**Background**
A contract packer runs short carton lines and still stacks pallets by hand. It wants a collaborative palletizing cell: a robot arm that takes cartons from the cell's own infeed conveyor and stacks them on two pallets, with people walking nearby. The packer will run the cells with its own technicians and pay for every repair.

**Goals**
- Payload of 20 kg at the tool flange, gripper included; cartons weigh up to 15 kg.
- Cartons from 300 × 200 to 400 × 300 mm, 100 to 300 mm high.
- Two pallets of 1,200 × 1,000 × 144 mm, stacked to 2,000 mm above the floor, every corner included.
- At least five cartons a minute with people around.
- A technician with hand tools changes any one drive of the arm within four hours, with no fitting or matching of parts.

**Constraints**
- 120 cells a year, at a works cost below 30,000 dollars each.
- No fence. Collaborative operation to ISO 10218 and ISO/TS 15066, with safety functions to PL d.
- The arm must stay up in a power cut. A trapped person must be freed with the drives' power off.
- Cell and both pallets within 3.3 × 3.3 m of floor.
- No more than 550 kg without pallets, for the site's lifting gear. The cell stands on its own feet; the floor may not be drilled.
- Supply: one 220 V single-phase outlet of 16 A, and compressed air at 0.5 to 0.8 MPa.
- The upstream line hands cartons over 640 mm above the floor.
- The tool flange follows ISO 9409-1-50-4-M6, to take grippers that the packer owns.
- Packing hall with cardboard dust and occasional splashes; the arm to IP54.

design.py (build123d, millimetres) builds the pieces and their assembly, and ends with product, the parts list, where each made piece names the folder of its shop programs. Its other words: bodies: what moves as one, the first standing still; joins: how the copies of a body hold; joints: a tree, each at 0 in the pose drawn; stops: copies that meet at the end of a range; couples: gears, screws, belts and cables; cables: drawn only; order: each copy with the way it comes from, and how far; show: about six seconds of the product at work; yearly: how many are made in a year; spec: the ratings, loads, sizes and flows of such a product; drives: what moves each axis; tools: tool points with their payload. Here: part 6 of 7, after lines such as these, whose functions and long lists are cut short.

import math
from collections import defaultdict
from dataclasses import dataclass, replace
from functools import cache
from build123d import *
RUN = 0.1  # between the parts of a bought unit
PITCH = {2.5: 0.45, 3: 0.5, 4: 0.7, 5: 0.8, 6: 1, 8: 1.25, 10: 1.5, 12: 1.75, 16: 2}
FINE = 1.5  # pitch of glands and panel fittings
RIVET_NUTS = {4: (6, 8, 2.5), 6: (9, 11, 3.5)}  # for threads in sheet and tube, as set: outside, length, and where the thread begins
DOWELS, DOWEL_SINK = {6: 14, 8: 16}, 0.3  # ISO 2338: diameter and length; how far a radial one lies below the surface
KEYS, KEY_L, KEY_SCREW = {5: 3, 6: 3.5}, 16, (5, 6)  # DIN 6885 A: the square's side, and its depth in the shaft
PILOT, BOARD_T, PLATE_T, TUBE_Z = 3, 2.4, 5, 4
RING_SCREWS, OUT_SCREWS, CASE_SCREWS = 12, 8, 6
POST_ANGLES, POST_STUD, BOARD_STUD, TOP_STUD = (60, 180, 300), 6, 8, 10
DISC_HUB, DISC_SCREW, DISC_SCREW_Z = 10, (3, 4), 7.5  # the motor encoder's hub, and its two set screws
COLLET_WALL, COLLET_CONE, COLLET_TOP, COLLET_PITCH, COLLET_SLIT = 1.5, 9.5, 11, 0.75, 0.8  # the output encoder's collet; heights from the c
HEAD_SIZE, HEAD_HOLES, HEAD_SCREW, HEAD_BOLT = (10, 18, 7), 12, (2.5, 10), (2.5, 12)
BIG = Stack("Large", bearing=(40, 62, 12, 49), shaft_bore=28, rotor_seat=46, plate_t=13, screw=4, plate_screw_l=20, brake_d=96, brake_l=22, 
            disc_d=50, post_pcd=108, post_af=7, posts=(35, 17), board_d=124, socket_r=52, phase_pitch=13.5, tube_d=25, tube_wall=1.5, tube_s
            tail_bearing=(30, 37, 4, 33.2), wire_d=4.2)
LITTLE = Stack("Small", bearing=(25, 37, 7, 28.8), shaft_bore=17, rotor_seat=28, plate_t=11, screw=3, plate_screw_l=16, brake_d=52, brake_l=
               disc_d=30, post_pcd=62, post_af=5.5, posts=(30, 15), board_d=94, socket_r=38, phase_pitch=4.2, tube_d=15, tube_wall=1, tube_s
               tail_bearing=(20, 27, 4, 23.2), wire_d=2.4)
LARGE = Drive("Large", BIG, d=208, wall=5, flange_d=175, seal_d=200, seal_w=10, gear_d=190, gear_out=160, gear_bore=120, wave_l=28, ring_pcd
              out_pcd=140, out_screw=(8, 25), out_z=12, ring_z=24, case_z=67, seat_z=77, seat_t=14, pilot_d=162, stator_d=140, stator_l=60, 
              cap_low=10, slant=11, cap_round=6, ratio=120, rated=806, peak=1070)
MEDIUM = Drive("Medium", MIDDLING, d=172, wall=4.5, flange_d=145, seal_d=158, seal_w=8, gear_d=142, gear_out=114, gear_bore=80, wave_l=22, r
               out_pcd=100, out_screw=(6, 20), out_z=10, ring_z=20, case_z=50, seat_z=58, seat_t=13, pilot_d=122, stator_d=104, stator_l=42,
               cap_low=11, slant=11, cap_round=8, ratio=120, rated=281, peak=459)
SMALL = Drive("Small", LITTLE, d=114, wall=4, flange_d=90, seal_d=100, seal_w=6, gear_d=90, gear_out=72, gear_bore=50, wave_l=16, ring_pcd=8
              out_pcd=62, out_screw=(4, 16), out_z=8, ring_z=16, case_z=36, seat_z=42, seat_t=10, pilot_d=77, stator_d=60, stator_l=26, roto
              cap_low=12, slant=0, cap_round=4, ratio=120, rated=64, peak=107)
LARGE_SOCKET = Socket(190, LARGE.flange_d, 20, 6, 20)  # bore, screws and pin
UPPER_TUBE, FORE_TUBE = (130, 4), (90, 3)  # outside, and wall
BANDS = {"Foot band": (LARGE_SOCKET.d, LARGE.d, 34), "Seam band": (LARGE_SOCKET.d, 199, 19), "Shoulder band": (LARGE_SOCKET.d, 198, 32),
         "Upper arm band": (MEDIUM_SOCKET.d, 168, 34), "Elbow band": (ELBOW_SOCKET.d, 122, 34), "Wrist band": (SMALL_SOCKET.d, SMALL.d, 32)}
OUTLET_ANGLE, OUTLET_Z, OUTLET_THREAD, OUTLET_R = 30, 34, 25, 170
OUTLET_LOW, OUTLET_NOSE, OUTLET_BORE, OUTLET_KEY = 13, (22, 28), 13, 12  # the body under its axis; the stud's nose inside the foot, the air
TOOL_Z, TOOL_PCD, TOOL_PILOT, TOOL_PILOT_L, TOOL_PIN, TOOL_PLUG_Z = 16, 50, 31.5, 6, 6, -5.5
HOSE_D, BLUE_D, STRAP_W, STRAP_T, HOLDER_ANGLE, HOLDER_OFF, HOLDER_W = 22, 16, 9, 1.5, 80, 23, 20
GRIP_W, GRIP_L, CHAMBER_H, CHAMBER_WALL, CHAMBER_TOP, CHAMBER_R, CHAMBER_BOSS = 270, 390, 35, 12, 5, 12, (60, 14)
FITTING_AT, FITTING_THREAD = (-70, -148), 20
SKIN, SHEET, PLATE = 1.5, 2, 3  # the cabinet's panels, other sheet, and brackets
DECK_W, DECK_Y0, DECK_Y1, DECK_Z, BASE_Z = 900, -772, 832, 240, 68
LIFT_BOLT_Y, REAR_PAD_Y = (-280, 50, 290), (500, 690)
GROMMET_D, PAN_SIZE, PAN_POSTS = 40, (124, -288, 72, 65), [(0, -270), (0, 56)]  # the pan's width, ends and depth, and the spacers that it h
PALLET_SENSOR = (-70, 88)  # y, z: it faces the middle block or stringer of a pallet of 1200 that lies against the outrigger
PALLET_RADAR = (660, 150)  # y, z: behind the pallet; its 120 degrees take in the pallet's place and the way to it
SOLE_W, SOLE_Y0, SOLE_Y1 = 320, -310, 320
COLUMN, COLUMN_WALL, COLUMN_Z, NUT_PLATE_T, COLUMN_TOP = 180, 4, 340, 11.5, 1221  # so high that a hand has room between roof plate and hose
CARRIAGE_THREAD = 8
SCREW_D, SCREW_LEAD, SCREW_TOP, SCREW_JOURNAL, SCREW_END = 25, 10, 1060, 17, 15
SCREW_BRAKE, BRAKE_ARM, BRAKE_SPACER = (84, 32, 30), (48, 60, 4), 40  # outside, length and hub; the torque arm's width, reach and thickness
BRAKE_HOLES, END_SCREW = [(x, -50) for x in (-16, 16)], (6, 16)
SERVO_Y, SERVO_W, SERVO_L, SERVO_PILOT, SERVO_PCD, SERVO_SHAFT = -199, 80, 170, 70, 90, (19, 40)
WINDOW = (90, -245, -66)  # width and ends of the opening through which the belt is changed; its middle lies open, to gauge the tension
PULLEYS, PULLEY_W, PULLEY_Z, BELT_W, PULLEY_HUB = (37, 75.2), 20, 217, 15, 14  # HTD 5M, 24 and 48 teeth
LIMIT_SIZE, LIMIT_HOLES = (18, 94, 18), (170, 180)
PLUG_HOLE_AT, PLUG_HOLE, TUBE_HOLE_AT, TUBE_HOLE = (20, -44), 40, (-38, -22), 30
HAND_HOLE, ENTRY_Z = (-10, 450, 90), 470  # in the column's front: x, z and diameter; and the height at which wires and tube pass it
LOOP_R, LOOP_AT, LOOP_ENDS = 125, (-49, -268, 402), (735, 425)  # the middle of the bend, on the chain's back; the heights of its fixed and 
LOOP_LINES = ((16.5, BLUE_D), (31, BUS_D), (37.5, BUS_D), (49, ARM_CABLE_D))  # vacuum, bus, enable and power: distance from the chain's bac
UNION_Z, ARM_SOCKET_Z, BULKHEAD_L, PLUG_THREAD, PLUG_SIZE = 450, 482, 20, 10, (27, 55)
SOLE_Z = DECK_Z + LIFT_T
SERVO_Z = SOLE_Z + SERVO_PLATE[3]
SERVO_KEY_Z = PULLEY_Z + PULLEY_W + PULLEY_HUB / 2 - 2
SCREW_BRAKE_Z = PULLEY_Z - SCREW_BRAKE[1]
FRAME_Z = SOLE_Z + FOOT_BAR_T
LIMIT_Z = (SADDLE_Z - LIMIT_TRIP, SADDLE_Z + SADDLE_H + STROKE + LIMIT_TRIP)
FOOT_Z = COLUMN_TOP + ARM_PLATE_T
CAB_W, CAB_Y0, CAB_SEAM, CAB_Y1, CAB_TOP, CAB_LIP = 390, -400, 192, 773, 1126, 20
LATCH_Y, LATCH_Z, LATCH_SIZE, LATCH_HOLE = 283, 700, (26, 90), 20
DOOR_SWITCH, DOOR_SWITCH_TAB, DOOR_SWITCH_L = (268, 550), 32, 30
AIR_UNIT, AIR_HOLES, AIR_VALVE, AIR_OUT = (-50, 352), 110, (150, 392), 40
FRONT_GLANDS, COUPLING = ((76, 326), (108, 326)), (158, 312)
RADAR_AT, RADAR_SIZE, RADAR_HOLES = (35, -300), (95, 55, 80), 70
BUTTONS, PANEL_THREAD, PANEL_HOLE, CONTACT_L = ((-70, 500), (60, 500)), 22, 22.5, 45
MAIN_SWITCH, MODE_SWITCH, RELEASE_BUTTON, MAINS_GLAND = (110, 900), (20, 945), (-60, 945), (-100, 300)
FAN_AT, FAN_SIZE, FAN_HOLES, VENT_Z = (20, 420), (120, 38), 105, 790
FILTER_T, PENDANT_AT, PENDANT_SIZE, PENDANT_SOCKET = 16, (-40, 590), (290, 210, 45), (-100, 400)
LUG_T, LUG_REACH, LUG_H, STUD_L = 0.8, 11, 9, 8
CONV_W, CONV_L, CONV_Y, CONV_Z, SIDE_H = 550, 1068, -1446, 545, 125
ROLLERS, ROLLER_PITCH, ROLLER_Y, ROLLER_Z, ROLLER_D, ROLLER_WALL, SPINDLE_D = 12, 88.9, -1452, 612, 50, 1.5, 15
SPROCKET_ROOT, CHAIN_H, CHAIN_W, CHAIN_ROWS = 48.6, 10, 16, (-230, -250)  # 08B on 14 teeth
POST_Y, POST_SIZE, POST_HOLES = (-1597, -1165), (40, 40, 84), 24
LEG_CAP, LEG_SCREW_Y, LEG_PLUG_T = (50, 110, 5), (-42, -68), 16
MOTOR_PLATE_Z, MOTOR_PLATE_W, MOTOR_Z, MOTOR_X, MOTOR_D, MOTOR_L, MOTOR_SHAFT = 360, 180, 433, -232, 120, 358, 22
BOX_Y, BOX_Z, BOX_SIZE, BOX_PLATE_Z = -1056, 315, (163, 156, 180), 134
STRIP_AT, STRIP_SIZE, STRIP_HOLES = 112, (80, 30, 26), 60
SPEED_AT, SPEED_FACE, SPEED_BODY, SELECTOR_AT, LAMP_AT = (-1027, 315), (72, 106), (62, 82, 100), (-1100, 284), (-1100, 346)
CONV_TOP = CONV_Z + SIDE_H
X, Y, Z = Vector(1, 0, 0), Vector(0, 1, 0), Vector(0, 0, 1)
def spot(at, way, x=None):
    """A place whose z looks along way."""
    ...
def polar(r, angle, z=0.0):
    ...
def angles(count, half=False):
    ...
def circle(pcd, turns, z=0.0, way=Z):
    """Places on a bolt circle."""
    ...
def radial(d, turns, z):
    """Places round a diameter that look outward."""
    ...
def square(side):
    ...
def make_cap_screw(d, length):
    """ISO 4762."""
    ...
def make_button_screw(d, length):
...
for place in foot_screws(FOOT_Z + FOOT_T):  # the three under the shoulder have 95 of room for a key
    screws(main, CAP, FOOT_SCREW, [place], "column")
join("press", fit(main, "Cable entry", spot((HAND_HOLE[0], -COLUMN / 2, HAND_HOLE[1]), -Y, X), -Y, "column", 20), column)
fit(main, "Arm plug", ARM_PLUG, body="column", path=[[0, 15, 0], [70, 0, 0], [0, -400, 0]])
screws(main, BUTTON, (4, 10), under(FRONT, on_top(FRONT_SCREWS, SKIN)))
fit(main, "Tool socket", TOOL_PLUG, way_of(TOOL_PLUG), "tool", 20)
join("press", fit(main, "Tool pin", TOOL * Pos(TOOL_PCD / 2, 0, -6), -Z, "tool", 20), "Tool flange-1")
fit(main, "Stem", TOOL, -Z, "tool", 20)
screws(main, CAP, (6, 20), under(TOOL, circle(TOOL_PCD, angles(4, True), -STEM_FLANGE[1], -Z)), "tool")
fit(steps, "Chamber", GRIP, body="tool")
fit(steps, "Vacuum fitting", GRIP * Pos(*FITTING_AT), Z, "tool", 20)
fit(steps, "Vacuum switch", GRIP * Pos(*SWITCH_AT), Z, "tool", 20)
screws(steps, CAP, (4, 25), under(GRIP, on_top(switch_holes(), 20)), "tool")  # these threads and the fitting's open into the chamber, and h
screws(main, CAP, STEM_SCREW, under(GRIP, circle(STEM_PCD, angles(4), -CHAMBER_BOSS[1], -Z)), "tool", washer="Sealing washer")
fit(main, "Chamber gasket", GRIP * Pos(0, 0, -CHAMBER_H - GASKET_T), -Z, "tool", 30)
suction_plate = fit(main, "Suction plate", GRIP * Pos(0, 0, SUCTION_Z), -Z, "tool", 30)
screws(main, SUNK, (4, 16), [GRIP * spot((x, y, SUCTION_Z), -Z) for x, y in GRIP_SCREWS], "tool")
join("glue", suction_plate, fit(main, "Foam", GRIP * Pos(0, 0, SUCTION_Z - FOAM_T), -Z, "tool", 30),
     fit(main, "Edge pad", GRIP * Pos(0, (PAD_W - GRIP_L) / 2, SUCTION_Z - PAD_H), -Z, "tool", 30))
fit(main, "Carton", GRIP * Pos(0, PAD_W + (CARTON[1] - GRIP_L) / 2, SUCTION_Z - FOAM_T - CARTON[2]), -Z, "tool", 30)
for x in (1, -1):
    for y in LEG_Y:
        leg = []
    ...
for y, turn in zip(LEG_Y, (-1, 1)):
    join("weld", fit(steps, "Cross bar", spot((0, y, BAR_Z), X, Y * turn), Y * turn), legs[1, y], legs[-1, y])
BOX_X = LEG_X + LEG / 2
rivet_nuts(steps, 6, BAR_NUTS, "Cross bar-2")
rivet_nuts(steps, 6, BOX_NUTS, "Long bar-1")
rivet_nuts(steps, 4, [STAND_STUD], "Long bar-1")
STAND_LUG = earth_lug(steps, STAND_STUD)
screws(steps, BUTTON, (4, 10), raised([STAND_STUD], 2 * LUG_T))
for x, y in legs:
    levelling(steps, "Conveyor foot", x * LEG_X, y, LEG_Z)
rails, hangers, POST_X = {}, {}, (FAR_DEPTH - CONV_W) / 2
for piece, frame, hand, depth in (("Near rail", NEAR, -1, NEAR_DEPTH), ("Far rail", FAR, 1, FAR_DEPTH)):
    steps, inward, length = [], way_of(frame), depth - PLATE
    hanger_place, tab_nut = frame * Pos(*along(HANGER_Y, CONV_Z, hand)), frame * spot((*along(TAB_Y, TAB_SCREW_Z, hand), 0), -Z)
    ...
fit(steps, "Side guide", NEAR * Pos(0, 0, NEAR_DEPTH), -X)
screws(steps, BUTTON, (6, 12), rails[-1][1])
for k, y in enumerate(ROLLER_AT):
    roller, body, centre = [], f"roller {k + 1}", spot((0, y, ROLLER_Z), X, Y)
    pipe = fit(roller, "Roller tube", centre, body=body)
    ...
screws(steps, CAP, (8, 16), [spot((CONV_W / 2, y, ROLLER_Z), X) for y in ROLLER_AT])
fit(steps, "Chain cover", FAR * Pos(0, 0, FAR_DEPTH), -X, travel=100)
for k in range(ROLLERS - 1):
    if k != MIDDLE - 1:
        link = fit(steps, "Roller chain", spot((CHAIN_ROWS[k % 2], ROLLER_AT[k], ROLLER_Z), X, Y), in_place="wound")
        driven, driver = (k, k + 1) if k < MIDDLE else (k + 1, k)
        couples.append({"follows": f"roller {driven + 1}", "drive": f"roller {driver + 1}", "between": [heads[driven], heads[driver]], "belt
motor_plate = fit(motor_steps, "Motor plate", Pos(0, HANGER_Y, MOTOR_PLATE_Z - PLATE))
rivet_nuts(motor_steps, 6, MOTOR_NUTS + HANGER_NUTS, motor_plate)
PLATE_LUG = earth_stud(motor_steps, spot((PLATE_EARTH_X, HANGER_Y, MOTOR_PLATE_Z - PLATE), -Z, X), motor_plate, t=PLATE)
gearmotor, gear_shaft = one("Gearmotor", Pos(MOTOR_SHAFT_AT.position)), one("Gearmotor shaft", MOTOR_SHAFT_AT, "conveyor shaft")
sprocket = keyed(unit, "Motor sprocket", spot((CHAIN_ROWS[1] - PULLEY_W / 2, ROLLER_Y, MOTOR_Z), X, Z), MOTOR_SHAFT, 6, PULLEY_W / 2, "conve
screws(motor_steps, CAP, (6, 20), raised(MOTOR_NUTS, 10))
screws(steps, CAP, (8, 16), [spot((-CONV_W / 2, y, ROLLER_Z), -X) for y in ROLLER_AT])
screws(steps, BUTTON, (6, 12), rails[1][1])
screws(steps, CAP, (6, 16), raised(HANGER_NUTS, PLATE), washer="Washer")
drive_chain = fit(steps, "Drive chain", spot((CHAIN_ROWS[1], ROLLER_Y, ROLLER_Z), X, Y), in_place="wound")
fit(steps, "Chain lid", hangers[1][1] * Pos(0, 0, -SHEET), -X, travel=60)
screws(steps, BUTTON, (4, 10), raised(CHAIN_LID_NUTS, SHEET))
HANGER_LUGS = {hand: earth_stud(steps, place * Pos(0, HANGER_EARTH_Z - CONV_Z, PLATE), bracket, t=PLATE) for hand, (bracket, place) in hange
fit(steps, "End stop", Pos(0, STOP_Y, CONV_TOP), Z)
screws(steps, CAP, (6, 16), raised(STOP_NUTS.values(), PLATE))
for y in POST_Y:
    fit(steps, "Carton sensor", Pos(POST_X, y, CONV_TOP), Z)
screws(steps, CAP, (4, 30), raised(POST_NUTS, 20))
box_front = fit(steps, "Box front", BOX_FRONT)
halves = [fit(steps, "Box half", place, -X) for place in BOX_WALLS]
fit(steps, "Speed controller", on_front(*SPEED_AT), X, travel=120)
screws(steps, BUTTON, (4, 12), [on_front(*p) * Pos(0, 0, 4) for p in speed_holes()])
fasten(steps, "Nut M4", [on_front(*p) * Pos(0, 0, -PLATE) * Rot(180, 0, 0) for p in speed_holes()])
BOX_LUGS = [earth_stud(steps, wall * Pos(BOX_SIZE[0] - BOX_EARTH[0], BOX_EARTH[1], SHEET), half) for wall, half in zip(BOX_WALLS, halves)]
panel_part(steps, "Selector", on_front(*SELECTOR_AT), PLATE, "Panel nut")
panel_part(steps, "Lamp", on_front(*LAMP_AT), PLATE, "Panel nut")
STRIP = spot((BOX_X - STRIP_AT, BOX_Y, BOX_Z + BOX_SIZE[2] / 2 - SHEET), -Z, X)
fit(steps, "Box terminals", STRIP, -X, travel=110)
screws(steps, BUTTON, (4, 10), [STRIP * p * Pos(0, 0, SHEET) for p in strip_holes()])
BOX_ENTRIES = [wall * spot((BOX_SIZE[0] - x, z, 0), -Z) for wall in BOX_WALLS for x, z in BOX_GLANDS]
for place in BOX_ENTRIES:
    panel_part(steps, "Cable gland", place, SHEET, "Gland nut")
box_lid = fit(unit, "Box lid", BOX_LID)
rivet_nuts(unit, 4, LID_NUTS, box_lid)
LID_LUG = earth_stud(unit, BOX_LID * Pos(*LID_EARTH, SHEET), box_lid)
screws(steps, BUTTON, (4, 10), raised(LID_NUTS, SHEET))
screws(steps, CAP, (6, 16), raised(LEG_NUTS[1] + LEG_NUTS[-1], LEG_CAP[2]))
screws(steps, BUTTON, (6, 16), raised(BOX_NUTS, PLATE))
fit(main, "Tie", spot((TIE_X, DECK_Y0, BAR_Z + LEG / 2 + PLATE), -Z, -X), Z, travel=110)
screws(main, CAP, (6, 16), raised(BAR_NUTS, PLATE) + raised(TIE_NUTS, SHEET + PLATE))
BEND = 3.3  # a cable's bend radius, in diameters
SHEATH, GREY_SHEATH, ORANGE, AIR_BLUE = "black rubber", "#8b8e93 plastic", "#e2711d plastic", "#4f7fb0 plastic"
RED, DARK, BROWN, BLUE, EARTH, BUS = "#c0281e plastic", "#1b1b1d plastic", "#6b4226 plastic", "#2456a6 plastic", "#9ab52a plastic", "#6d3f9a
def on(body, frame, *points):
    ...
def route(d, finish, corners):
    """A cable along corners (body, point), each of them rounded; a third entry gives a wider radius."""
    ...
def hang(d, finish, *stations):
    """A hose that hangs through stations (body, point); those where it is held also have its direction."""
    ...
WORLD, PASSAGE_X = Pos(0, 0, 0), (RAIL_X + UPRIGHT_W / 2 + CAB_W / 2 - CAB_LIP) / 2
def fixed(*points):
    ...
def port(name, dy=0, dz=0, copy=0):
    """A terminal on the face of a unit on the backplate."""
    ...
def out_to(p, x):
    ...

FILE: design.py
def patch(d, finish, a, b, lane):
    """From one terminal to another, in the plane x = lane."""
    route(d, finish, fixed(a, out_to(a, lane), out_to(b, lane), b))


def lead(d, finish, points, to, lane):
    """From a device along points, and in the plane x = lane to a terminal."""
    route(d, finish, fixed(*points, out_to(Vector(points[-1]), lane), out_to(to, lane), to))


CORD_D, CORE_D, SIGNAL_D, AIR_D, LINK_D = 10, 3.4, 4, 10, 5.6
BACK_IN = CAB_Y1 - SHEET - CONTACT_L  # the terminals of what sits in the cabinet's back
lead(CORD_D, SHEATH, [(MAINS_GLAND[0], y, z) for y, z in ((DECK_Y1 + 200, CORD_D / 2), (DECK_Y1 + 50, CORD_D / 2), (DECK_Y1 + 50, MAINS_GLAND[1]), (CAB_Y1 - 65, MAINS_GLAND[1]))], port("Terminal block", 20), 40)
for k, finish in ((-1, BROWN), (1, BLUE)):
    for across, to, lane in ((-6, port("Terminal block", -8, 7 * k), -40), (6, port("Breaker", 9, 7 * k), -25)):
        start = Vector(MAIN_SWITCH[0] + across, CAB_Y1 - SKIN - CONTACT_L, MAIN_SWITCH[1] + 7 * k)
        turn = Vector(start.X, to.Y, start.Z)
        route(CORE_D, finish, fixed(start, turn, out_to(to, lane), to))
    patch(CORE_D, finish, port("Breaker", -9, 7 * k), port("Contactor", 12, 7 * k), -70)
    patch(CORE_D, finish, port("Contactor", -12, 7 * k), port("Contactor", 12, 7 * k, 1), -70)
    patch(CORE_D, finish, port("Breaker", 5 * k, -17), port("Fuse terminals", -12, 12) if k < 0 else port("Control supply", 6, -26), -34 + 2 * k)
    patch(CORE_D, finish, port("Contactor", -10 + 4 * k, -15, 1), port("Arm supply", 60 + 4 * k, 40), -70)
    patch(CORE_D, finish, port("Contactor", 10 + 4 * k, -15, 1), port("Lift drive", 0, 65 + 5 * k), 5)
    patch(CORE_D, finish, port("Fuse terminals", -12, -6) if k < 0 else port("Control supply", 14, -26), port("Standby supply", -85 + 5 * k, 18), -42 + 2 * k)
patch(CORE_D, BROWN, port("Fuse terminals", -12, -12), port("Control supply", -6, -26), -28)
patch(CORE_D, BROWN, port("Contactor", -4, 8, 1), port("Fuse terminals", 12, 12), -64)
for a, b, lane in ((port("Standby supply", -55, 18), port("Fuse terminals", 4, -12), -102), (port("Fuse terminals", 4, 12), port("Contactor", 18, 17), -58), (port("Contactor", -16, 17), port("Contactor", 16, 17, 1), -74)):
    patch(2.4, ORANGE, a, b, lane)  # the enable rail
patch(2.4, RED, port("Standby supply", -62, 18), port("Release battery", 30, 50), -70)
patch(2.4, RED, port("Release battery", 24, 50), port("Fuse terminals", -4, -12), -54)  # the logic rail
patch(SIGNAL_D, GREY_SHEATH, port("Release battery", 16, 62), port("Contactor", 4, 17), -34)  # the release button's feed, which joins its lead there
patch(2.4, DARK, port("Standby supply", 60, -15), port("Brake shunt", 45), -120)  # their return
for a, b, lane in ((port("Control supply", 0, 26), port("Contactor", 18, -3), -16), (port("Contactor", -16, -3), port("Contactor", 16, -3, 1), -76), (port("Contactor", -18, -3, 1), port("Lift drive", -18, 45), 18)):
    patch(2.4, RED, a, b, lane)  # 24 V for the lift's brakes
for finish, dz, lane in ((DARK, 0, 24), (RED, -8, 27)):
    patch(2.4, finish, port("Release battery", 10, 60 + dz), port("Lift drive", -18, 36 + dz), lane)
patch(SIGNAL_D, GREY_SHEATH, port("Safety relay", 28, -20), port("Lift drive", -15, 15), 32)  # safe torque off and safe speed, two channels
for k, finish in ((-1, RED), (1, DARK)):
    patch(LINK_D, finish, port("Arm supply", -20 + 6 * k, -40), port("Arm buffer", -45 + 6 * k, 20), -76)
    patch(LINK_D, finish, port("Arm buffer", 45 + 6 * k, 10), port("Brake shunt", -30 + 6 * k), -80)
    patch(LINK_D, finish, port("Brake shunt", 20 + 9 * k), port("Arm breaker", 9 * k, -15), -80)
    patch(2.4, finish, port("Control supply", 12, 20 + 3 * k), port("Safety relay", -28, 17 + 3 * k), -46)
    patch(2.4, finish, port("Control supply", -14, 3 * k), port("Release battery", -4, 55 + 3 * k), -48 + 2 * k)
    patch(2.4, finish, port("Release battery", 36, 30 + 3 * k), port("Controller", -145, 70 + 3 * k), -60)
    patch(2.4, finish, port("Release battery", 4, 40 + 3 * k), port("Safety relay", -28, 8 + 3 * k), -42)
for copy in (0, 1):
    patch(SIGNAL_D, GREY_SHEATH, port("Safety relay", 28, 12 + 8 * copy), port("Contactor", 0, 15, copy), -40 + 6 * (1 - copy))
patch(SIGNAL_D, GREY_SHEATH, port("Safety relay", 20, -20), port("Controller", -80, 70), -22)
patch(SIGNAL_D, BUS, port("Safety relay", 12, -20), port("Controller", -90, 70), -10)
mode, release = (Vector(x, BACK_IN, z) for x, z in (MODE_SWITCH, RELEASE_BUTTON))
for start, to in ((mode + X * 4, port("Safety relay", 20, 20)), (release - X * 4, port("Contactor", 8, 17))):
    route(SIGNAL_D, GREY_SHEATH, fixed(start, (start.X, to.Y, start.Z), out_to(to, start.X), to))
route(SIGNAL_D, GREY_SHEATH, fixed(mode - X * 4, mode - (4, 18, 0), release + (4, -18, 0), release + X * 4))
door_switch = (CATCH * Pos(*DOOR_SWITCH, SKIN - DOOR_SWITCH_L)).position
lead(SIGNAL_D, GREY_SHEATH, [door_switch], port("Safety relay", -12, -20), 112)
# The vacuum line passes a filter before the ejector, whose exhaust is led out under the deck.
patch(BLUE_D, AIR_BLUE, port("Ejector", -50, -14), port("Vacuum filter", 45, 12), -52)
exhaust = port("Ejector", 30, 8)

route(BLUE_D, AIR_BLUE, fixed(exhaust, out_to(exhaust, 0), (0, REAR_PAD_Y[1] + 7, FAN_AT[1]), (0, REAR_PAD_Y[1] + 7, DECK_Z - 90)))
socket_x, socket_z = PENDANT_SOCKET
route(8, SHEATH, on("frame", PENDANT, (100, -PENDANT_SIZE[1] / 2, 25)) + fixed((PENDANT_AT[0] - 100, PENDANT.position.Y + 25, 300), (socket_x + 40, CAB_Y1 + 90, 300), (socket_x, CAB_Y1 + 90, socket_z), (socket_x, CAB_Y1 + 20, socket_z)))
for k, to, lane in ((1, port("Safety relay", 28, -8), 58), (-1, port("Controller", 130, -20), -50)):
    lead(SIGNAL_D, GREY_SHEATH, [(socket_x, CAB_Y1 - deep, socket_z + 4 * k) for deep in (14, 61)], to, lane)
patch(SIGNAL_D, GREY_SHEATH, port("Ejector", 15, 18), port("Controller", -100, 70), -62)
patch(SIGNAL_D, BUS, port("Lift drive", -15, -20), port("Controller", 130, 70), 6)
# The cord's earth is bonded to the rail; from there each panel that comes off, the lift and each unit on mains has a wire of its own.
patch(CORE_D, EARTH, port("Terminal block", -22, -7), CABINET_LUG.position, -100)
patch(CORE_D, EARTH, port("Terminal block", 4, -7), port("Lift drive", 18, 75), 12)
patch(CORE_D, EARTH, port("Earth terminals", 16, 6), port("Control supply", -14, 20), -40)
patch(CORE_D, EARTH, port("Earth terminals", 8, -6), port("Arm supply", -95, 40), -25)
patch(CORE_D, EARTH, port("Earth terminals", 0, -6), port("Standby supply", -72, 18), -14)
lead(CORE_D, EARTH, [LIFT_LUG.position, LIFT_LUG.position + Y * 25], port("Earth terminals", -8, -6), 84)
front, door_wire = FRONT_LUG.position, DOOR_LUG.position
lead(CORE_D, EARTH, [front, front + Y * 25, (120, front.Y + 25, 365), (PASSAGE_X, -300, 420), (PASSAGE_X, 320, 420)], port("Earth terminals", -16), 96)
to = port("Terminal block", 4, 7)
route(CORE_D, EARTH, on("door", WORLD, door_wire, out_to(door_wire, 150)) + fixed((150, 715, door_wire.Z - 100), (95, 700, door_wire.Z - 100), out_to(to, 70), to))
lead(SIGNAL_D, GREY_SHEATH, [SLOPE_MID - SLOPE_OUT * deep for deep in (SHEET + CONTACT_L, 75)], port("Safety relay", 12, 20), 45)
for k, (x, y) in enumerate(BUTTONS):
    lead(SIGNAL_D, GREY_SHEATH, [(x, y, CAB_TOP - SHEET - CONTACT_L), (x, y, CAB_TOP - 80 - 20 * k)], port("Controller", -20 + 10 * k, 70), 16 + 6 * k)
lead(SIGNAL_D, GREY_SHEATH, [(FAN_AT[0] + 50, y, FAN_AT[1] + 50) for y in (CAB_Y1 - SKIN - FILTER_T - FAN_SIZE[1], 670)], port("Controller", 110, 70), 20)
lead(SIGNAL_D, GREY_SHEATH, [(*RADAR_AT, CAB_TOP), (*RADAR_AT, 1100), (-PASSAGE_X, RADAR_AT[1], 1100), (-PASSAGE_X, 300, 1100)], port("Safety relay", -12, 20), -30)
for k, z in enumerate(LIMIT_Z):
    x = LIMIT_X + LIMIT_SIZE[0] / 2
    lead(SIGNAL_D, GREY_SHEATH, [(x, LIMIT_HOLES[1] + 6, z), (x, SOLE_Y1 + 15, z)], port("Lift drive", 15, -35 + 70 * k), 38 + 6 * k)
for k in (-1, 1):
    (y, z), (hole_x, hole_y) = PALLET_SENSOR, (5 * k, REAR_PAD_Y[1] - 8)
    corners = [(k * (DECK_W / 2 - 40), y, z), (k * 300, y, z), (k * 300, 180, DECK_Z - 12), (hole_x, 180, DECK_Z - 12), (hole_x, hole_y, DECK_Z - 12), (hole_x, hole_y, 310 + 5 * k)]
    to = port("Controller", 130 + 6 * k, -55)
    route(SIGNAL_D, GREY_SHEATH, fixed(*corners, out_to(to, hole_x), to))
    (y, z), (hole_x, hole_y), to = PALLET_RADAR, (12 * k, REAR_PAD_Y[1] - 3), port("Safety relay", 4 * k, -20)
    corners = [(k * (DECK_W / 2 - 30), y, z), (k * 300, y, z), (k * 300, 600, DECK_Z - 12), (hole_x, 600, DECK_Z - 12), (hole_x, hole_y, DECK_Z - 12), (hole_x, hole_y, 275)]
    route(SIGNAL_D, GREY_SHEATH, fixed(*corners, (124 + 4 * k, to.Y, 330), out_to(to, 124 + 4 * k), to))
for d, finish, z, level, dy, lane in ((8, ORANGE, SERVO_L - 55, 470, 12, 60), (6, GREY_SHEATH, SERVO_L - 40, 490, -12, 72)):
    y = SERVO_Y - SERVO_W / 2 - 7
    lead(d, finish, [(15, y, SERVO_Z + z), (182, y, SERVO_Z + z), (182, 60, level), (PASSAGE_X, 130, level), (PASSAGE_X, 330, level)], port("Lift drive", dy, -60), lane)
y, z = sum(WINDOW[1:]) / 2 + 50, SCREW_BRAKE_Z + 6
lead(SIGNAL_D, SHEATH, [(0, -SCREW_BRAKE[0] / 2, z), (0, y, z), (0, y, FRAME_Z), (182, y, FRAME_Z), (182, 60, 450), (PASSAGE_X, 130, 450), (PASSAGE_X, 330, 450)], port("Lift drive", 0, -75), 66)

# Vacuum tube, bus, enable lead and arm cable run along the left wall, down through the energy chain, and up into union and socket.
ENABLE_OUT = port("Contactor", -18, 17, 1)
for (off, d), (finish, source, out, lane, top, end) in zip(LOOP_LINES, (
        (AIR_BLUE, port("Vacuum filter", -35), -40, -80, 803, UNION_Z - UNION_DROP + TUBE_SEAT), (BUS, port("Controller", -135, 60), -36, -36, 816, ARM_SOCKET_Z - SOCKET_SIDE / 2),
        (ORANGE, ENABLE_OUT, -5, -5, 824, ARM_SOCKET_Z - SOCKET_SIDE / 2), (SHEATH, port("Arm breaker", 0, 12), 10, 10, 838, ARM_SOCKET_Z - SOCKET_SIDE / 2))):
    y, low, past = LOOP_AT[1] - off, LOOP_AT[2] - LOOP_R, Vector(-PASSAGE_X, FRAME_BACK, top)
    along_wall = fixed(source, out_to(source, out), past + (X + Y) * (lane + PASSAGE_X), past, (-PASSAGE_X, 60, top), (LOOP_X[0], -20, top))
    bends = [("frame", Vector(LOOP_X[0], y, top), BEND * BLUE_D), ("frame", Vector(LOOP_X[0], y, LOOP_ENDS[0])), *((body, Vector(x, y, low), LOOP_R - 0.5) for body, x in zip(("frame", "column"), LOOP_X))]
    route(d, finish, along_wall + bends + [("column", Vector(LOOP_X[1], y, end))])
route(2.4, RED, fixed(port("Fuse terminals", -4, 12), out_to(port("Fuse terminals", -4, 12), -48), out_to(ENABLE_OUT, -48)))  # the logic rail's core joins the enable lead
# From the union the arm's own tube goes in at the hand hole, and rises outside the screw's guard to the outlet.
union = (UNION * Pos(0, 0, TUBE_SEAT - BULKHEAD_L)).position
route(BLUE_D, AIR_BLUE, on("column", WORLD, union, union + Y * 45, (TUBE_HOLE_AT[0], -COLUMN / 2 - 34, ENTRY_Z), (*TUBE_HOLE_AT, ENTRY_Z), (*TUBE_HOLE_AT, FOOT_Z + OUTLET_Z),
                           polar(LARGE_SOCKET.d / 2 - OUTLET_NOSE[1] + 20, OUTLET_ANGLE, FOOT_Z + OUTLET_Z)))

# ---------------------------------------------------------------- air, and the conveyor
AIR_AT = FRONT * Pos(*AIR_UNIT, SKIN + AIR_OUT)
VALVE_AT = FRONT * Pos(*AIR_VALVE, SKIN)
SPEED_BACK, STRIP_Z = BOX_X + PLATE - SPEED_BODY[2], STRIP.position.Z - STRIP_SIZE[2]
hang(14, "#2a3152 plastic", ("frame", (AIR_AT * Pos(70, 0)).position, X), ("frame", (VALVE_AT * Pos(-40, -6, AIR_OUT)).position, X))
route(AIR_D, "#2a3152 plastic", on("frame", AIR_AT, (-70, 0, 0), (-190, 0, 0)) + fixed((-240, CAB_Y0 - AIR_OUT, DECK_Z + AIR_D / 2), (-240, CAB_Y0 + 300, DECK_Z + AIR_D / 2)))
# The valve feeds the ejector, whose second supply port feeds the blow gun's coupling.
for d, (x, z), level, dy, lane in ((AIR_D, AIR_VALVE, 350, 0, 90), (8, COUPLING, 325, 52, 104)):
    to = port("Ejector", dy, -14)
    route(d, AIR_BLUE, fixed((x, CAB_Y0 + 12, z), (x, CAB_Y0 + 50, z), (PASSAGE_X, -260, level), (PASSAGE_X, to.Y, level), out_to(to, lane), to))
for k, ((x, z), entry, to) in enumerate(zip(FRONT_GLANDS, BOX_ENTRIES[2:], (port("Fuse terminals", 12, -12), port("Controller", -95, -50)))):
    gland, level = entry.position, 280 + 18 * k
    end = Vector(gland.X - 12 * (1 - k), BOX_Y + 9, STRIP_Z)
    outside = [end, (end.X, end.Y, gland.Z), (gland.X, gland.Y - 20, gland.Z), (gland.X, gland.Y + 90, gland.Z), (x + 25, DECK_Y0 + 60, DECK_Z + 28 - 20 * k), (x + 5, CAB_Y0 - 190, DECK_Z + 32 - 20 * k), (x, CAB_Y0 - 60, z)]
    lead(CORD_D, "#26272c plastic", outside + [(x, CAB_Y0 + 45 - 4 * k, z), (PASSAGE_X, CAB_Y0 + 55, level), (PASSAGE_X, 345 + 20 * k, level)], to, 30 + 50 * k)
# The conveyor's mains cable has three cores: the fused live, the neutral and the earth, which part at the fuse terminals and end on the box's terminals.
parting = out_to(port("Fuse terminals", 12, -12), -44)
for finish, to in ((BLUE, port("Contactor", -16, 1, 1)), (EARTH, port("Earth terminals", 20, -6))):
    route(CORE_D, finish, fixed(parting, out_to(to, parting.X), to))
for finish, y in ((BROWN, -4), (BLUE, 0), (EARTH, 4)):
    route(CORE_D, finish, fixed((SPEED_BACK, BOX_Y + 2 * y, BOX_Z + 16), (144, BOX_Y + 2 * y, BOX_Z + 16), (144, BOX_Y + 2 * y, STRIP_Z)))
TERMINAL_BOX = Vector(MOTOR_X + 240, ROLLER_Y, MOTOR_Z + 76)
LOWER, UPPER = (BOX_ENTRIES[k].position for k in (1, 0))
hang(8, "#26272c plastic", ("frame", TERMINAL_BOX, X), ("frame", (130, -1490, 506)), ("frame", (215, -1550, 410)), ("frame", (215, -1500, 290)), ("frame", (190, -1330, 215)),
     ("frame", LOWER - Y * 30, Y), ("frame", LOWER + Y * 52, Y), ("frame", (SPEED_BACK, BOX_Y + 12, LOWER.Z), X))
for (y, z), x in ((SELECTOR_AT, 152), (LAMP_AT, 162)):
    route(SIGNAL_D, GREY_SHEATH, fixed((BOX_X + PLATE - SHEET - CONTACT_L, y, z), (x, y, z), (x, BOX_Y - 10, z), (x, BOX_Y - 10, STRIP_Z)))
route(SIGNAL_D, GREY_SHEATH, fixed((SPEED_BACK, BOX_Y + 9, BOX_Z + 30), (152, BOX_Y + 9, BOX_Z + 30), (152, BOX_Y + 9, STRIP_Z)))
for lug, x in zip(BOX_LUGS, (190, 164)):
    y = BOX_Y + 9 * way_of(lug).dot(-Y)
    route(CORE_D, EARTH, fixed(lug.position, lug.position + way_of(lug) * 14, (x, lug.position.Y + 30 * way_of(lug).Y, STRIP_Z - 22), (x, y, STRIP_Z - 22), (x, y, STRIP_Z)))
# From the box's terminals the earth goes to the lid, to the gearmotor by a core of its cable, and on to stand, near rail, motor plate and far rail.
lid, stand_lug, near_lug, plate_lug, far_lug = (lug.position for lug in (LID_LUG, STAND_LUG, HANGER_LUGS[-1], PLATE_LUG, HANGER_LUGS[1]))
route(CORE_D, EARTH, fixed(lid, lid + X * 30, (126, BOX_Y - 10, BOX_Z - 10), (126, BOX_Y - 10, STRIP_Z)))
route(CORE_D, EARTH, fixed(LOWER + Y * 40, (158, BOX_Y - 22, LOWER.Z + 20), (158, BOX_Y - 2, STRIP_Z - 30), (158, BOX_Y - 2, STRIP_Z)))
route(CORE_D, EARTH, fixed((UPPER.X, UPPER.Y + 74, STRIP_Z), UPPER + (0, 74, -3.2), UPPER + (0, -60, -3.2), (UPPER.X + 30, stand_lug.Y, stand_lug.Z), stand_lug))
route(CORE_D, EARTH, fixed(stand_lug, stand_lug - X * 30, near_lug - X * 30, near_lug))
route(CORE_D, EARTH, fixed(near_lug, out_to(near_lug, plate_lug.X), plate_lug))
route(CORE_D, EARTH, fixed(plate_lug, plate_lug - Z * 35, far_lug + X * 40, far_lug))
for k, y in enumerate(POST_Y):
    x, z = -CONV_W / 2 - 10, CONV_Z - 8 - 6 * k
    route(SIGNAL_D, SHEATH, fixed((POST_X - POST_SIZE[0] / 2, y, CONV_TOP + 30), (x, y, CONV_TOP + 30), (x, y, z), (-200, y, z), (-150, -1300, z), (UPPER.X + 80 + 5 * k, -1300, z),
                                  (UPPER.X + 80 + 5 * k, -1300, UPPER.Z), UPPER + (5 * k - 2.5, -70, 0), UPPER + (5 * k - 2.5, 68, 0), (UPPER.X + 5 * k - 2.5, UPPER.Y + 68, STRIP_Z)))

# ================================================================ the list of pieces
def made(name, material, finish):
    pieces[name] = {"folder": name.lower().replace(" ", "_"), "material": material, "finish": finish}


def bought(name, what, finish, material, grams, *threads, **more):
    pieces[name] = {"bought": what, "finish": finish, "material": material, "grams": grams, **({"threads": list(threads)} if threads else {}), **more}


def thread(d, place, length, male=False, pitch=None):
    """It runs from the place against its z."""
    return {"male": male, "d": d, "pitch": pitch or PITCH[d], "from": numbers(place.position), "to": numbers(place.position - way_of(place) * length)}


def stud(d, length, pitch=FINE, top=0):
    return thread(d, Pos(0, 0, top), length, True, pitch)


pieces = {}
WHITE, BLACK, GREY, CAP_BLUE, BAND_GREY = "#f4f4f2 paint", "#111212 paint", "#b9bcc0 paint", "#56708a plastic", "#262d3a plastic"
ALU, BENT_ALU, CAST_ALU, STEEL, PANEL = "aluminium 6061-T6", "aluminium 5052-H32", "aluminium A356", "mild steel S235", "steel DC01"
for names, material, finish in (
        (("Base housing", "Shoulder housing", "Elbow housing", "Wrist housing", "Elbow"), CAST_ALU, WHITE),
        (("Foot", "Arm plate", "Roof plate", "Upper arm root", "Upper arm tube", "Upper arm tip", "Forearm root", "Forearm tube", "Forearm tip"), ALU, WHITE),
        (("Large flange", "Elbow flange", "Small flange", "Heat bridge", "Stem", "Suction plate"), ALU, "aluminium"),
        (("Tool flange",), ALU, "#4a4e55 paint"),
        (("Chamber",), ALU, BLACK),
        (("Elbow cover",), "PC-ABS", "#f4f4f2 plastic"),
        (("Lift guard",), BENT_ALU, "aluminium"),
        (("Cover gasket", "Chamber gasket", "Roof wiper"), "rubber NBR", "black rubber"),
        (("Foot band",), "rubber EPDM", "#f0f0ee plastic"),
        (tuple(BANDS)[1:], "rubber EPDM", BAND_GREY),
        (("Foam", "Edge pad"), "foam", "black rubber"),
        (("Front beam", "Long beam", "Rear beam", "Beam end", "Beam collar", "Foot bracket", "Foot plate", "Bolt pad", "Cleat", "Deck", "Belt pan", "Tie"), STEEL, BLACK),
        (("Sole plate", "Servo plate", "Foot bar", "Upright", "Upright cap", "Gusset", "Top bar", "Column", "Screw guard", "Cover frame", "Saddle", "Nut plate", "Head plate", "Chain arm"), STEEL, WHITE),
        (("Left side", "Right side", "Rear side", "Door frame", "Door", "Door catch", "Roof", "Front panel", "Backplate", "Loop bracket", "Pendant cradle", "Column cover"), PANEL, WHITE),
        (("Cable stay", "Near rail", "Far rail", "Chain cover", "Side guide", "End stop", "Sensor tab", "Near hanger", "Far hanger", "Chain guard", "Chain lid", "Motor plate", "Leg", "Leg plug", "Leg cap",
          "Cross bar", "Long bar", "Box half", "Box lid", "Box front"), STEEL, GREY),
        (("Roller tube", "Roller spindle"), STEEL, "zinc steel")):
    for name in names:
        made(name, material, finish)

pieces["Leg plug"]["threads"] = [thread(16, Pos(0, 0, LEG_PLUG_T), LEG_PLUG_T)]

for g, gear, motor, brake, grams in ((LARGE, 45, "2350 W 9 N m", "10 N m 48 V 20 W", (3300, 2450, 950, 2150, 500, 700, 90)), (MEDIUM, 32, "1100 W 3.6 N m", "4 N m 48 V 12 W", (1450, 1100, 400, 950, 210, 460, 70)),
                                     (SMALL, 20, "350 W 0.8 N m", "1.2 N m 48 V 6 W", (400, 300, 110, 220, 45, 120, 20))):
    size, reducer = g.name + " ", f"strain wave reducer size {gear}, {g.ratio}:1, with crossed-roller bearing"
    kit = f"frameless servo motor {g.stator_d} x {g.stator_l}, 48 V {motor}"
    for name, material, finish in (("motor case", ALU, "aluminium"), ("end plate", ALU, "aluminium"), ("rotor shaft", "alloy steel 42CrMo4", "steel"),
                                   ("wire tube", "stainless steel 304", "stainless steel"), ("cap", "PC-ABS", CAP_BLUE), ("gasket", "foam", "black rubber")):
        made(size + name, material, finish)
    bought(size + "reducer ring", reducer, "steel", "steel", grams[0])
    bought(size + "reducer output", reducer, "steel", "steel", grams[1], *(thread(g.out_screw[0], p, out_depth(g)) for p in circle(g.out_pcd, angles(OUT_SCREWS, True), g.out_z, -Z)))
    bought(size + "wave generator", reducer, "steel", "steel", grams[2])
    bought(size + "stator", kit, "copper", "steel", grams[3])
    bought(size + "rotor", kit, "blackened steel", "steel", grams[4])
    bought(size + "seal", f"rotary shaft seal {g.flange_d}x{g.seal_d}x{g.seal_w} NBR", "black rubber", "rubber NBR", round(g.seal_d / 5))
    bought(size + "brake", f"spring-applied brake {brake}", "blackened steel", "steel", grams[5], *(thread(HEAD_SCREW[0], p, 5) for p in head_spots(g.stack, "motor encoder", g.stack.brake_l)))
    bought(size + "brake disc", f"spring-applied brake {brake}", "steel", "steel", grams[6])
for s, series, grams in ((BIG, (6908, 6706), (45, 70, 3, 5)), (LITTLE, (6805, 6704), (8, 14, 2, 4))):
    size = s.name + " "
    bearing, tail = (f"ball bearing {number}-2RS {b[0]}x{b[1]}x{b[2]}" for number, b in zip(series, (s.bearing, s.tail_bearing)))
    made(size + "retainer", BENT_ALU, "aluminium")
    made(size + "drive board", "FR4", "green")
    made(size + "cable plate", BENT_ALU, "aluminium")
    bought(size + "bearing inner", bearing, "steel", "steel", grams[0])
    bought(size + "bearing outer", bearing, "steel", "steel", grams[1])
    bought(size + "wave washer", f"wave spring washer for a bearing of {s.bearing[1]}", "blackened steel", "spring steel", round(s.bearing[1] / 25))
    bought(size + "tail inner", tail, "steel", "steel", grams[2])
    bought(size + "tail outer", tail, "steel", "steel", grams[3])
    bought(size + "motor disc", f"incremental encoder ring {s.disc_d}, with hub for two set screws", "blackened steel", "steel", round(s.disc_d / 2) + 10,
           *(thread(DISC_SCREW[0], p, DISC_SCREW[1]) for p in disc_screws(s)))
    collet = COLLET_CONE - PLATE_T
    bought(size + "output disc", f"absolute encoder ring {s.disc_d}, 19 bits, safety-rated, with ground hub and clamping collet", "blackened steel", "steel", round(s.disc_d / 2) + 3,
           stud(collet_d(s), collet, COLLET_PITCH, COLLET_CONE))
    bought(size + "collet nut", f"collet nut M{collet_d(s):g}x{COLLET_PITCH}", "aluminium", "aluminium", round(s.tube_d / 6), thread(collet_d(s), Pos(0, 0, COLLET_CONE), collet - 0.5, pitch=COLLET_PITCH))
    bought(size + "tube seal", f"rotary shaft seal {s.tube_d}x{s.tube_seal[0]}x{s.tube_seal[1]} NBR", "black rubber", "rubber NBR", round(s.tube_d / 10))
bought("Thermal pad", "insulating thermal pad 40x17x1.5, 5 W/mK", "#8fa3b8 plastic", "silicone", 3)
bought("Encoder head", "magnetic encoder read head 3.3 V 0.2 W", "green plastic", "PA6", 3)

STANDARDS = {CAP: "ISO4762", BUTTON: "ISO7380", SUNK: "ISO10642", "Set screw": "ISO4026", "Nut": "ISO4032", "Washer": "ISO7089"}

for name in places:
    kind, _, size = name.rpartition(" M")
    if kind in STANDARDS:
        pieces[name] = {"bought": f"{STANDARDS[kind]} M{size}"}
    elif kind in ("Post", "Spacer"):
        d, length = map(int, size.split("x"))
        threads = (stud(d, post_stud(d, length), PITCH[d]), thread(d, Pos(0, 0, length), POST_STUD + 2)) if kind == "Post" else (thread(d, Pos(0, 0, length), length),)
        bought(name, f"hexagon standoff M{size}, {'male-female' if kind == 'Post' else 'female'}", "brass" if kind == "Post" else "zinc steel", "brass" if kind == "Post" else "steel", round(d * d * length / 65, 1), *threads)
pieces["Earth stud"], pieces["Tool pin"], pieces["Cable gland"] = {"bought": f"STUD M4x{STUD_L}"}, {"bought": f"ISO2338 {TOOL_PIN}x12"}, {"bought": "GLAND M16", "finish": "black plastic"}
for d, length in DOWELS.items():
    pieces[f"Dowel {d}x{length}"] = {"bought": f"ISO2338 {d}x{length}"}
for d, (outside, length, free) in RIVET_NUTS.items():
    bought(f"Rivet nut M{d}", f"blind rivet nut M{d} for a hole of {outside}, knurled, thin head", "zinc steel", "steel", round(outside ** 2 * length / 240, 1), thread(d, Pos(0, 0, -free), length - free))
bought("Thick washer M6", "thick washer DIN 7349 6.4", "zinc steel", "steel", 4.6)
bought("End washer M6", "large washer DIN 440 R 6.6", "zinc steel", "steel", 5.4)
bought("Sealing washer M6", "copper sealing ring DIN 7603 A 6x10x1", "copper", "copper", 0.4)
for d in (3, 4):
    bought(f"Sealing washer M{d}", f"nylon sealing washer for a cap screw M{d}", "white plastic", "PA6", 0.02)
for w in KEYS:
    bought(f"Key {w}", f"parallel key DIN 6885 A {w}x{w}x{KEY_L}", "steel", "steel", round(w * w * KEY_L / 140, 1))

LINEAR_GUIDE, BALL_SCREW, SUPPORT = "profile rail guide size 25, 820 long, two ball carriages", "ball screw 25x10, 874 long, with flanged nut", "fixed bearing unit FK17 with lock nut"
SERVO, GEARMOTOR = "servo motor 220 V 750 W 2.4 N m with encoder and 24 V brake", "helical geared motor 220 V 200 W, 116 rpm"
HINGE, LATCH_UNIT, CUP, HEAD = "cabinet hinge 50x42, 180 degrees", "quarter-turn latch with key lock, detent, handle and tongue", "roller bearing cup 50x15 with ball bearing 6002", "roller head 50x15 with ball bearing 6002 and double sprocket 08B-14"
bought("Gland nut", "lock nut M16x1.5", "brass", "brass", 5, thread(16, Pos(0, 0, 5), 5, pitch=FINE))
bought("Base foot", "levelling foot M16, pad 90", "stainless steel", "steel", 520, stud(16, BASE_FOOT[1] - 38, 2, BASE_FOOT[1]))
bought("Conveyor foot", "levelling foot M16, polyamide pad 100", "#3a3b3d plastic", "steel", 420, stud(16, CONVEYOR_FOOT[1] - 38, 2, CONVEYOR_FOOT[1]))
bought("Pallet sensor", "photoelectric sensor M16, 24 V 0.5 W", "black plastic", "PA6", 30, stud(16, 40))
bought("Buffer", "polyurethane buffer 20x15 with stud M6", "black rubber", "TPU", 12, stud(6, 12, 1))
bought("Guide rail", LINEAR_GUIDE, "steel", "steel", 2640)
bought("Carriage", LINEAR_GUIDE, "steel", "steel", 510, *(thread(6, p, CARRIAGE_THREAD) for p in carriage_holes()))
bought("Ball screw", BALL_SCREW, "steel", "steel", 2940, thread(END_SCREW[0], spot((0, 0, SCREW_BRAKE_Z + 1 - SOLE_Z), -Z), END_SCREW[1]))
bought("Ball nut", BALL_SCREW, "steel", "steel", 550)
bought("Support housing", SUPPORT, "blackened steel", "steel", 750)
bought("Support sleeve", SUPPORT, "steel", "steel", 150)
bought("Servo", SERVO, "black paint", "aluminium", 3200)
bought("Servo shaft", SERVO, "steel", "steel", 300, thread(END_SCREW[0], spot((0, 0, -SERVO_SHAFT[1]), -Z), END_SCREW[1]))
LIFT_BRAKE = "spring-applied brake 5 N m 24 V 14 W, with its own bearing and torque arm, bore 15 with keyway"  # the load turns the screw back with 2 N m
bought("Screw brake", LIFT_BRAKE, "blackened steel", "steel", 850)
bought("Screw brake hub", LIFT_BRAKE, "steel", "steel", 180)
for name, teeth, d, bore, screw_z, grams in (("Servo pulley", "timing pulley HTD 5M-24 with hub", PULLEYS[0], SERVO_SHAFT[0], SERVO_KEY_Z - PULLEY_Z, 200),
                                             ("Screw pulley", "timing pulley HTD 5M-48", PULLEYS[1], SCREW_END, PULLEY_W / 2, 620), ("Motor sprocket", "sprocket 08B-14", SPROCKET_ROOT, MOTOR_SHAFT, PULLEY_W / 2, 250)):
    bought(name, f"{teeth}, bore {bore} with keyway", "steel", "steel", grams, thread(KEY_SCREW[0], radial(d, [0], screw_z)[0], (d - bore) / 2 - 2.8))
bought("Lift belt", "timing belt HTD 580-5M-15", "black rubber", "rubber CR", 35)
bought("Cable entry", f"split cable entry plug for a hole of {HAND_HOLE[2]}, for a tube of 16 and three wires", "black rubber", "rubber EPDM", 75)
for part, grams in (("Energy chain", 430), ("Energy chain end", 20)):
    bought(part, "energy chain 50x21 inside, radius 125, 750 long, with end brackets, separators and strain relief combs", "black plastic", "PA6", grams)
bought("Deck grommet", f"grommet for a hole of {GROMMET_D}", "black rubber", "rubber EPDM", 5)
bought("Limit switch", "inductive limit switch 24 V 0.3 W", "#d9a400 plastic", "PA6", 40)
bought("Arm socket", "angled bulkhead socket M22, 2 x 80 A and 5 x 5 A", "nickel", "zinc", 140, stud(PANEL_THREAD, BULKHEAD_L))
bought("Arm plug", "keyed cable plug with coupling ring M22, 2 x 80 A and 5 x 5 A", "nickel", "zinc", 90, thread(PANEL_THREAD, spot((0, 0, 0), -Z), PLUG_THREAD, pitch=FINE))
bought("Vacuum union", "push-in bulkhead elbow M22 for vacuum tube 16", "#59627c plastic", "PA6", 35, stud(PANEL_THREAD, BULKHEAD_L))
bought("Earth lock washer", "serrated lock washer DIN 6798 A 4.3", "zinc steel", "spring steel", 0.2)
bought("Earth lug", "crimp ring terminal M4 for 2.5 mm2, angled", "brass", "copper", 1)
bought("Mounting rail", "top-hat rail EN 60715 35x7.5, 440 long", "zinc steel", "steel", 150)
for name, what, finish, grams in (
        ("Terminal block", "terminal strip for rail, 10 ways with earth, 32 A", "#9a9da0 plastic", 120), ("Earth terminals", "earth terminals for rail, 8 ways, bonded through the rail", "#9ab52a plastic", 110),
        ("Breaker", "residual-current circuit breaker 2-pole C16, 30 mA, 230 V", "white plastic", 230), ("Arm breaker", "circuit breaker 2-pole C63, 60 V DC", "white plastic", 230),
        ("Fuse terminals", "fuse terminals for rail, 4 ways, with fuses 5x20 of 1, 3, 4 and 4 A", "#30343a plastic", 80), ("Vacuum filter", "vacuum filter 500 L/min, 10 um, for tube 16", "#cfd6da plastic", 180),
        ("Contactor", "contactor 3-pole 25 A with auxiliary and mirror contacts, coil 24 V 5 W", "#40444a plastic", 480),
        ("Safety relay", "configurable two-channel safety relay 24 V 8 W, PL d, with 24 safe inputs, delayed outputs and a safe speed, position and torque monitor on CANopen Safety", "#e3b505 plastic", 480),
        ("Control supply", "power supply 220 V to 24 V 5 A", "aluminium", 600), ("Arm supply", "power supply 220 V to 48 V 67 A, 3200 W, with set current limit and its own fans", "aluminium", 2760),
        ("Standby supply", "power supply 220 V to 48 V 4.2 A, 200 W", "aluminium", 470), ("Arm buffer", "capacitor buffer 48 V 17 F, 60 mOhm, with charging limiter and output contactor 125 A", "aluminium", 2200),
        ("Lift drive", "servo drive 220 V 750 W with 24 V logic supply, safe torque off, safe speed, dynamic brake and brake relay", "#30343a plastic", 1100), ("Brake shunt", "shunt regulator 54 V with resistor 200 W", "aluminium", 450),
        ("Ejector", "multistage vacuum ejector with 24 V valves and silenced exhaust port, 400 L/min", "black plastic", 650), ("Controller", "robot controller 24 V 60 W, 24 inputs and 24 outputs", "#50555c paint", 3800),
        ("Release battery", "battery unit 77 Wh LiFePO4, 24 V 5 A and 48 V 2.4 A, with charger, diodes at its inputs and a plug to part it", "#30343a plastic", 1100)):
    bought(name, what, finish, "aluminium" if finish == "aluminium" or "paint" in finish else "PA6", grams)
bought("Fan", "fan 120x38 24 V 5 W", "black plastic", "PBT-GF30", 280, *(thread(4, spot((x, y, 0), -Z), 12) for x, y in square(FAN_HOLES)))
bought("Inlet filter", "fan filter 120 with mat G3", "black plastic", "ABS V0", 60)
bought("Outlet filter", "outlet filter 120 with mat G3", "black plastic", "ABS V0", 60, *(thread(4, spot((x, y, 0), -Z), 12) for x, y in square(FAN_HOLES)))
bought("Pendant", "teach pendant 24 V 12 W with 12 inch touch screen, stop button and three-position enabling switch", "#30343a plastic", "PC-ABS", 1500)
for name, what, finish in (("Pendant socket", "panel socket 22 mm, 17 poles, with the pendant's plug", "nickel"), ("Push button", "push button 22 mm", "#26282b plastic"), ("Stop button", "emergency stop button 22 mm, latching", "#c0281e plastic"),
                           ("Main switch", "rotary main switch 2-pole 230 V 25 A", "#c0281e plastic"), ("Selector", "selector switch 22 mm", "#3a3c40 plastic"), ("Lamp", "pilot lamp 22 mm LED 24 V 0.5 W", "#cfd6da plastic"),
                           ("Mode switch", "key switch 22 mm, three positions, two channels", "nickel"), ("Release button", "guarded push button 22 mm, two contacts of 3 A DC", "#2456a6 plastic")):
    bought(name, what, finish, "PA6", 35, stud(PANEL_THREAD, 14))
bought("Panel nut", "ring nut M22x1.5", "black plastic", "PA6", 3, thread(PANEL_THREAD, Pos(0, 0, 5), 5, pitch=FINE))
bought("Box terminals", "terminal strip, 10 ways with earth, 250 V 10 A", "#9a9da0 plastic", "PA6", 60, *(thread(4, p, 9) for p in strip_holes()))
bought("Contact block", "switch block 2-pole 230 V 25 A for the rotary main switch, with ring nut", "#30343a plastic", "PA6", 30, thread(PANEL_THREAD, spot((0, 0, 0), -Z), 13.5, pitch=FINE))
bought("Radar", "safety radar sensor 24 V 3 W, PL d, two fields with two outputs each", "#e2b325 plastic", "PA6", 350)
bought("Pallet radar", "safety radar sensor 24 V 3 W for a panel, 120 degrees, PL d, two fields with two outputs each", "black plastic", "PA6", 90, stud(PANEL_THREAD, 30))
bought("Door switch", "inductive safety switch M16, 24 V 0.5 W, PL d, two outputs", "#e3b505 plastic", "PA6", 40, stud(16, DOOR_SWITCH_L))
bought("Door gasket", "self-adhesive closed-cell foam strip 12x5, EPDM", "black rubber", "foam", 20)
bought("Air unit", "air filter-regulator with gauge and mist separator G3/8, 10 bar", "#d3d6da paint", "aluminium", 750)
bought("Air valve", "shut-off valve for air, 10 bar, with bulkhead thread M16x1.5", "#4b5378 plastic", "brass", 160, stud(16, 12))
bought("Air coupling", "bulkhead quick coupling for the blow gun", "copper", "brass", 90, stud(16, 12))
bought("Frame leaf", HINGE, "#44474b paint", "zinc", 35)
bought("Door leaf", HINGE, "#44474b paint", "zinc", 30)
bought("Latch body", LATCH_UNIT, "#8d9095 paint", "zinc", 40, stud(LATCH_HOLE, TONGUE_Z - RUN))
bought("Latch handle", LATCH_UNIT, "#8d9095 paint", "zinc", 80, thread(6, spot((0, 0, SQUARE_Z), -Z), 12))
bought("Latch tongue", "latch tongue 56 for a square of 8", "zinc steel", "steel", 30)
bought("Latch nut", "lock nut M20x1.5", "zinc steel", "steel", 10, thread(LATCH_HOLE, Pos(0, 0, 5), 5, pitch=FINE))
ELBOW_FITTING = "swivelling push-in bulkhead elbow M25 for vacuum tube 16, with a socket for conduit 22"
bought("Hose outlet", ELBOW_FITTING, "black plastic", "PA6", 180)
bought("Outlet stud", ELBOW_FITTING, "black plastic", "PA6", 20, stud(OUTLET_THREAD, 11))
for name, (d, _) in (("Upper arm", UPPER_TUBE), ("Forearm", FORE_TUBE)):
    bought(name + " holder", f"conduit holder 22 with a foot for tube {d}", "black plastic", "PA6", 25)
    bought(name + " strap", f"cable tie {STRAP_W} wide for tube {d}", "black plastic", "PA6", round(d / 20), flexible=True)
bought("Tool socket", "panel socket M8, 8 poles, 1.5 A", "nickel", "brass", 6, stud(8, 8, PITCH[8]))
bought("Vacuum fitting", "push-in fitting M20x1.5 for tube 16", "#59627c plastic", "brass", 55, stud(FITTING_THREAD, CHAMBER_TOP + 2))
bought("Vacuum switch", "vacuum switch with blow-off valve, 12 V 2 W, for a flat seat, with its O-ring", "black plastic", "PA6", 140)
bought("Carton", "filled carton 356x262x220", "#5f9bd0 paint", "card", 5000, prop=True)
bought("Carton sensor", "photoelectric sensor 24 V 0.8 W", "black plastic", "PA6", 110)
bought("Bearing cup", CUP, "black plastic", "PA6", 55)
bought("Cup sleeve", CUP, "steel", "steel", 40)
bought("Sprocket head", HEAD, "black plastic", "PA6", 140)
bought("Head sleeve", HEAD, "steel", "steel", 50)
bought("Roller chain", "roller chain 08B, 28 links", "blackened steel", "steel", 250)
bought("Drive chain", "roller chain 08B, 50 links", "blackened steel", "steel", 450)
bought("Gearmotor", GEARMOTOR, "#2f5f6b paint", "aluminium", 7500)
bought("Gearmotor shaft", GEARMOTOR, "steel", "steel", 500)
bought("Speed controller", "motor speed controller 220 V 200 W for a panel", "#1c1e22 plastic", "ABS V0", 300)


def each(name, shape):
    return [place * shape for place in places[name]]


if __name__ == "__main__":
    assembly = Compound(children=[
        *each("Front beam", make_front_beam()),  # Front beam
        *each("Long beam", make_long_beam()),  # Long beam
        *each("Rear beam", make_rear_beam()),  # Rear beam

        *each("Bolt pad", make_bolt_pad()),  # Bolt pad
        *each("Beam end", make_beam_end()),  # Beam end
        *each("Beam collar", make_beam_collar()),  # Beam collar
        *each("Foot plate", make_foot_plate()),  # Foot plate
        *each("Deck", make_deck()),  # Deck
        *each("Cleat", make_cleat()),  # Cleat
        *each("Deck grommet", make_deck_grommet()),  # Deck grommet
        *each("Rivet nut M4", make_rivet_nut(4)),  # Rivet nut M4
        *each("Rivet nut M6", make_rivet_nut(6)),  # Rivet nut M6
        *each("Foot bracket", make_foot_bracket()),  # Foot bracket
        *each("Cap screw M8x16", make_cap_screw(8, 16)),  # Cap screw M8x16
        *each("Base foot", make_base_foot()),  # Base foot
        *each("Nut M16", make_nut(16)),  # Nut M16
        *each("Pallet sensor", make_pallet_sensor()),  # Pallet sensor
        *each("Gland nut", make_gland_nut()),  # Gland nut
        *each("Pallet radar", make_pallet_radar()),  # Pallet radar
        *each("Panel nut", make_panel_nut()),  # Panel nut
        *each("Cable stay", make_cable_stay()),  # Cable stay
        *each("Button screw M4x12", make_button_screw(4, 12)),  # Button screw M4x12
        *each("Nut plate", make_nut_plate()),  # Nut plate
        *each("Screw guard", make_screw_guard()),  # Screw guard
        *each("Column", make_column()),  # Column
        *each("Head plate", make_head_plate()),  # Head plate
        *each("Saddle", make_saddle()),  # Saddle
        *each("Cover frame", make_cover_frame()),  # Cover frame
        *each("Column cover", make_column_cover()),  # Column cover
        *each("Chain arm", make_chain_arm()),  # Chain arm
        *each("Vacuum union", make_vacuum_union()),  # Vacuum union
        *each("Arm socket", make_arm_socket()),  # Arm socket
        *each("Ball nut", make_ball_nut()),  # Ball nut
        *each("Ball screw", make_ball_screw()),  # Ball screw
        *each("Cap screw M6x25", make_cap_screw(6, 25)),  # Cap screw M6x25
        *each("Foot bar", make_foot_bar()),  # Foot bar
        *each("Upright", make_upright()),  # Upright
        *each("Upright cap", make_upright_cap()),  # Upright cap
        *each("Gusset", make_gusset()),  # Gusset
        *each("Sole plate", make_sole_plate()),  # Sole plate
        *each("Dowel 8x16", make_dowel(8, 16)),  # Dowel 8x16
        *each("Spacer M6x65", make_spacer(65)),  # Spacer M6x65
        *each("Cap screw M10x25", make_cap_screw(10, 25)),  # Cap screw M10x25
        *each("Top bar", make_top_bar()),  # Top bar
        *each("Countersunk screw M10x30", make_sunk_screw(10, 30)),  # Countersunk screw M10x30
        *each("Buffer", make_buffer()),  # Buffer
        *each("Carriage", make_carriage()),  # Carriage
        *each("Guide rail", make_guide_rail()),  # Guide rail
        *each("Cap screw M6x20", make_cap_screw(6, 20)),  # Cap screw M6x20
        *each("Limit switch", make_limit_switch()),  # Limit switch
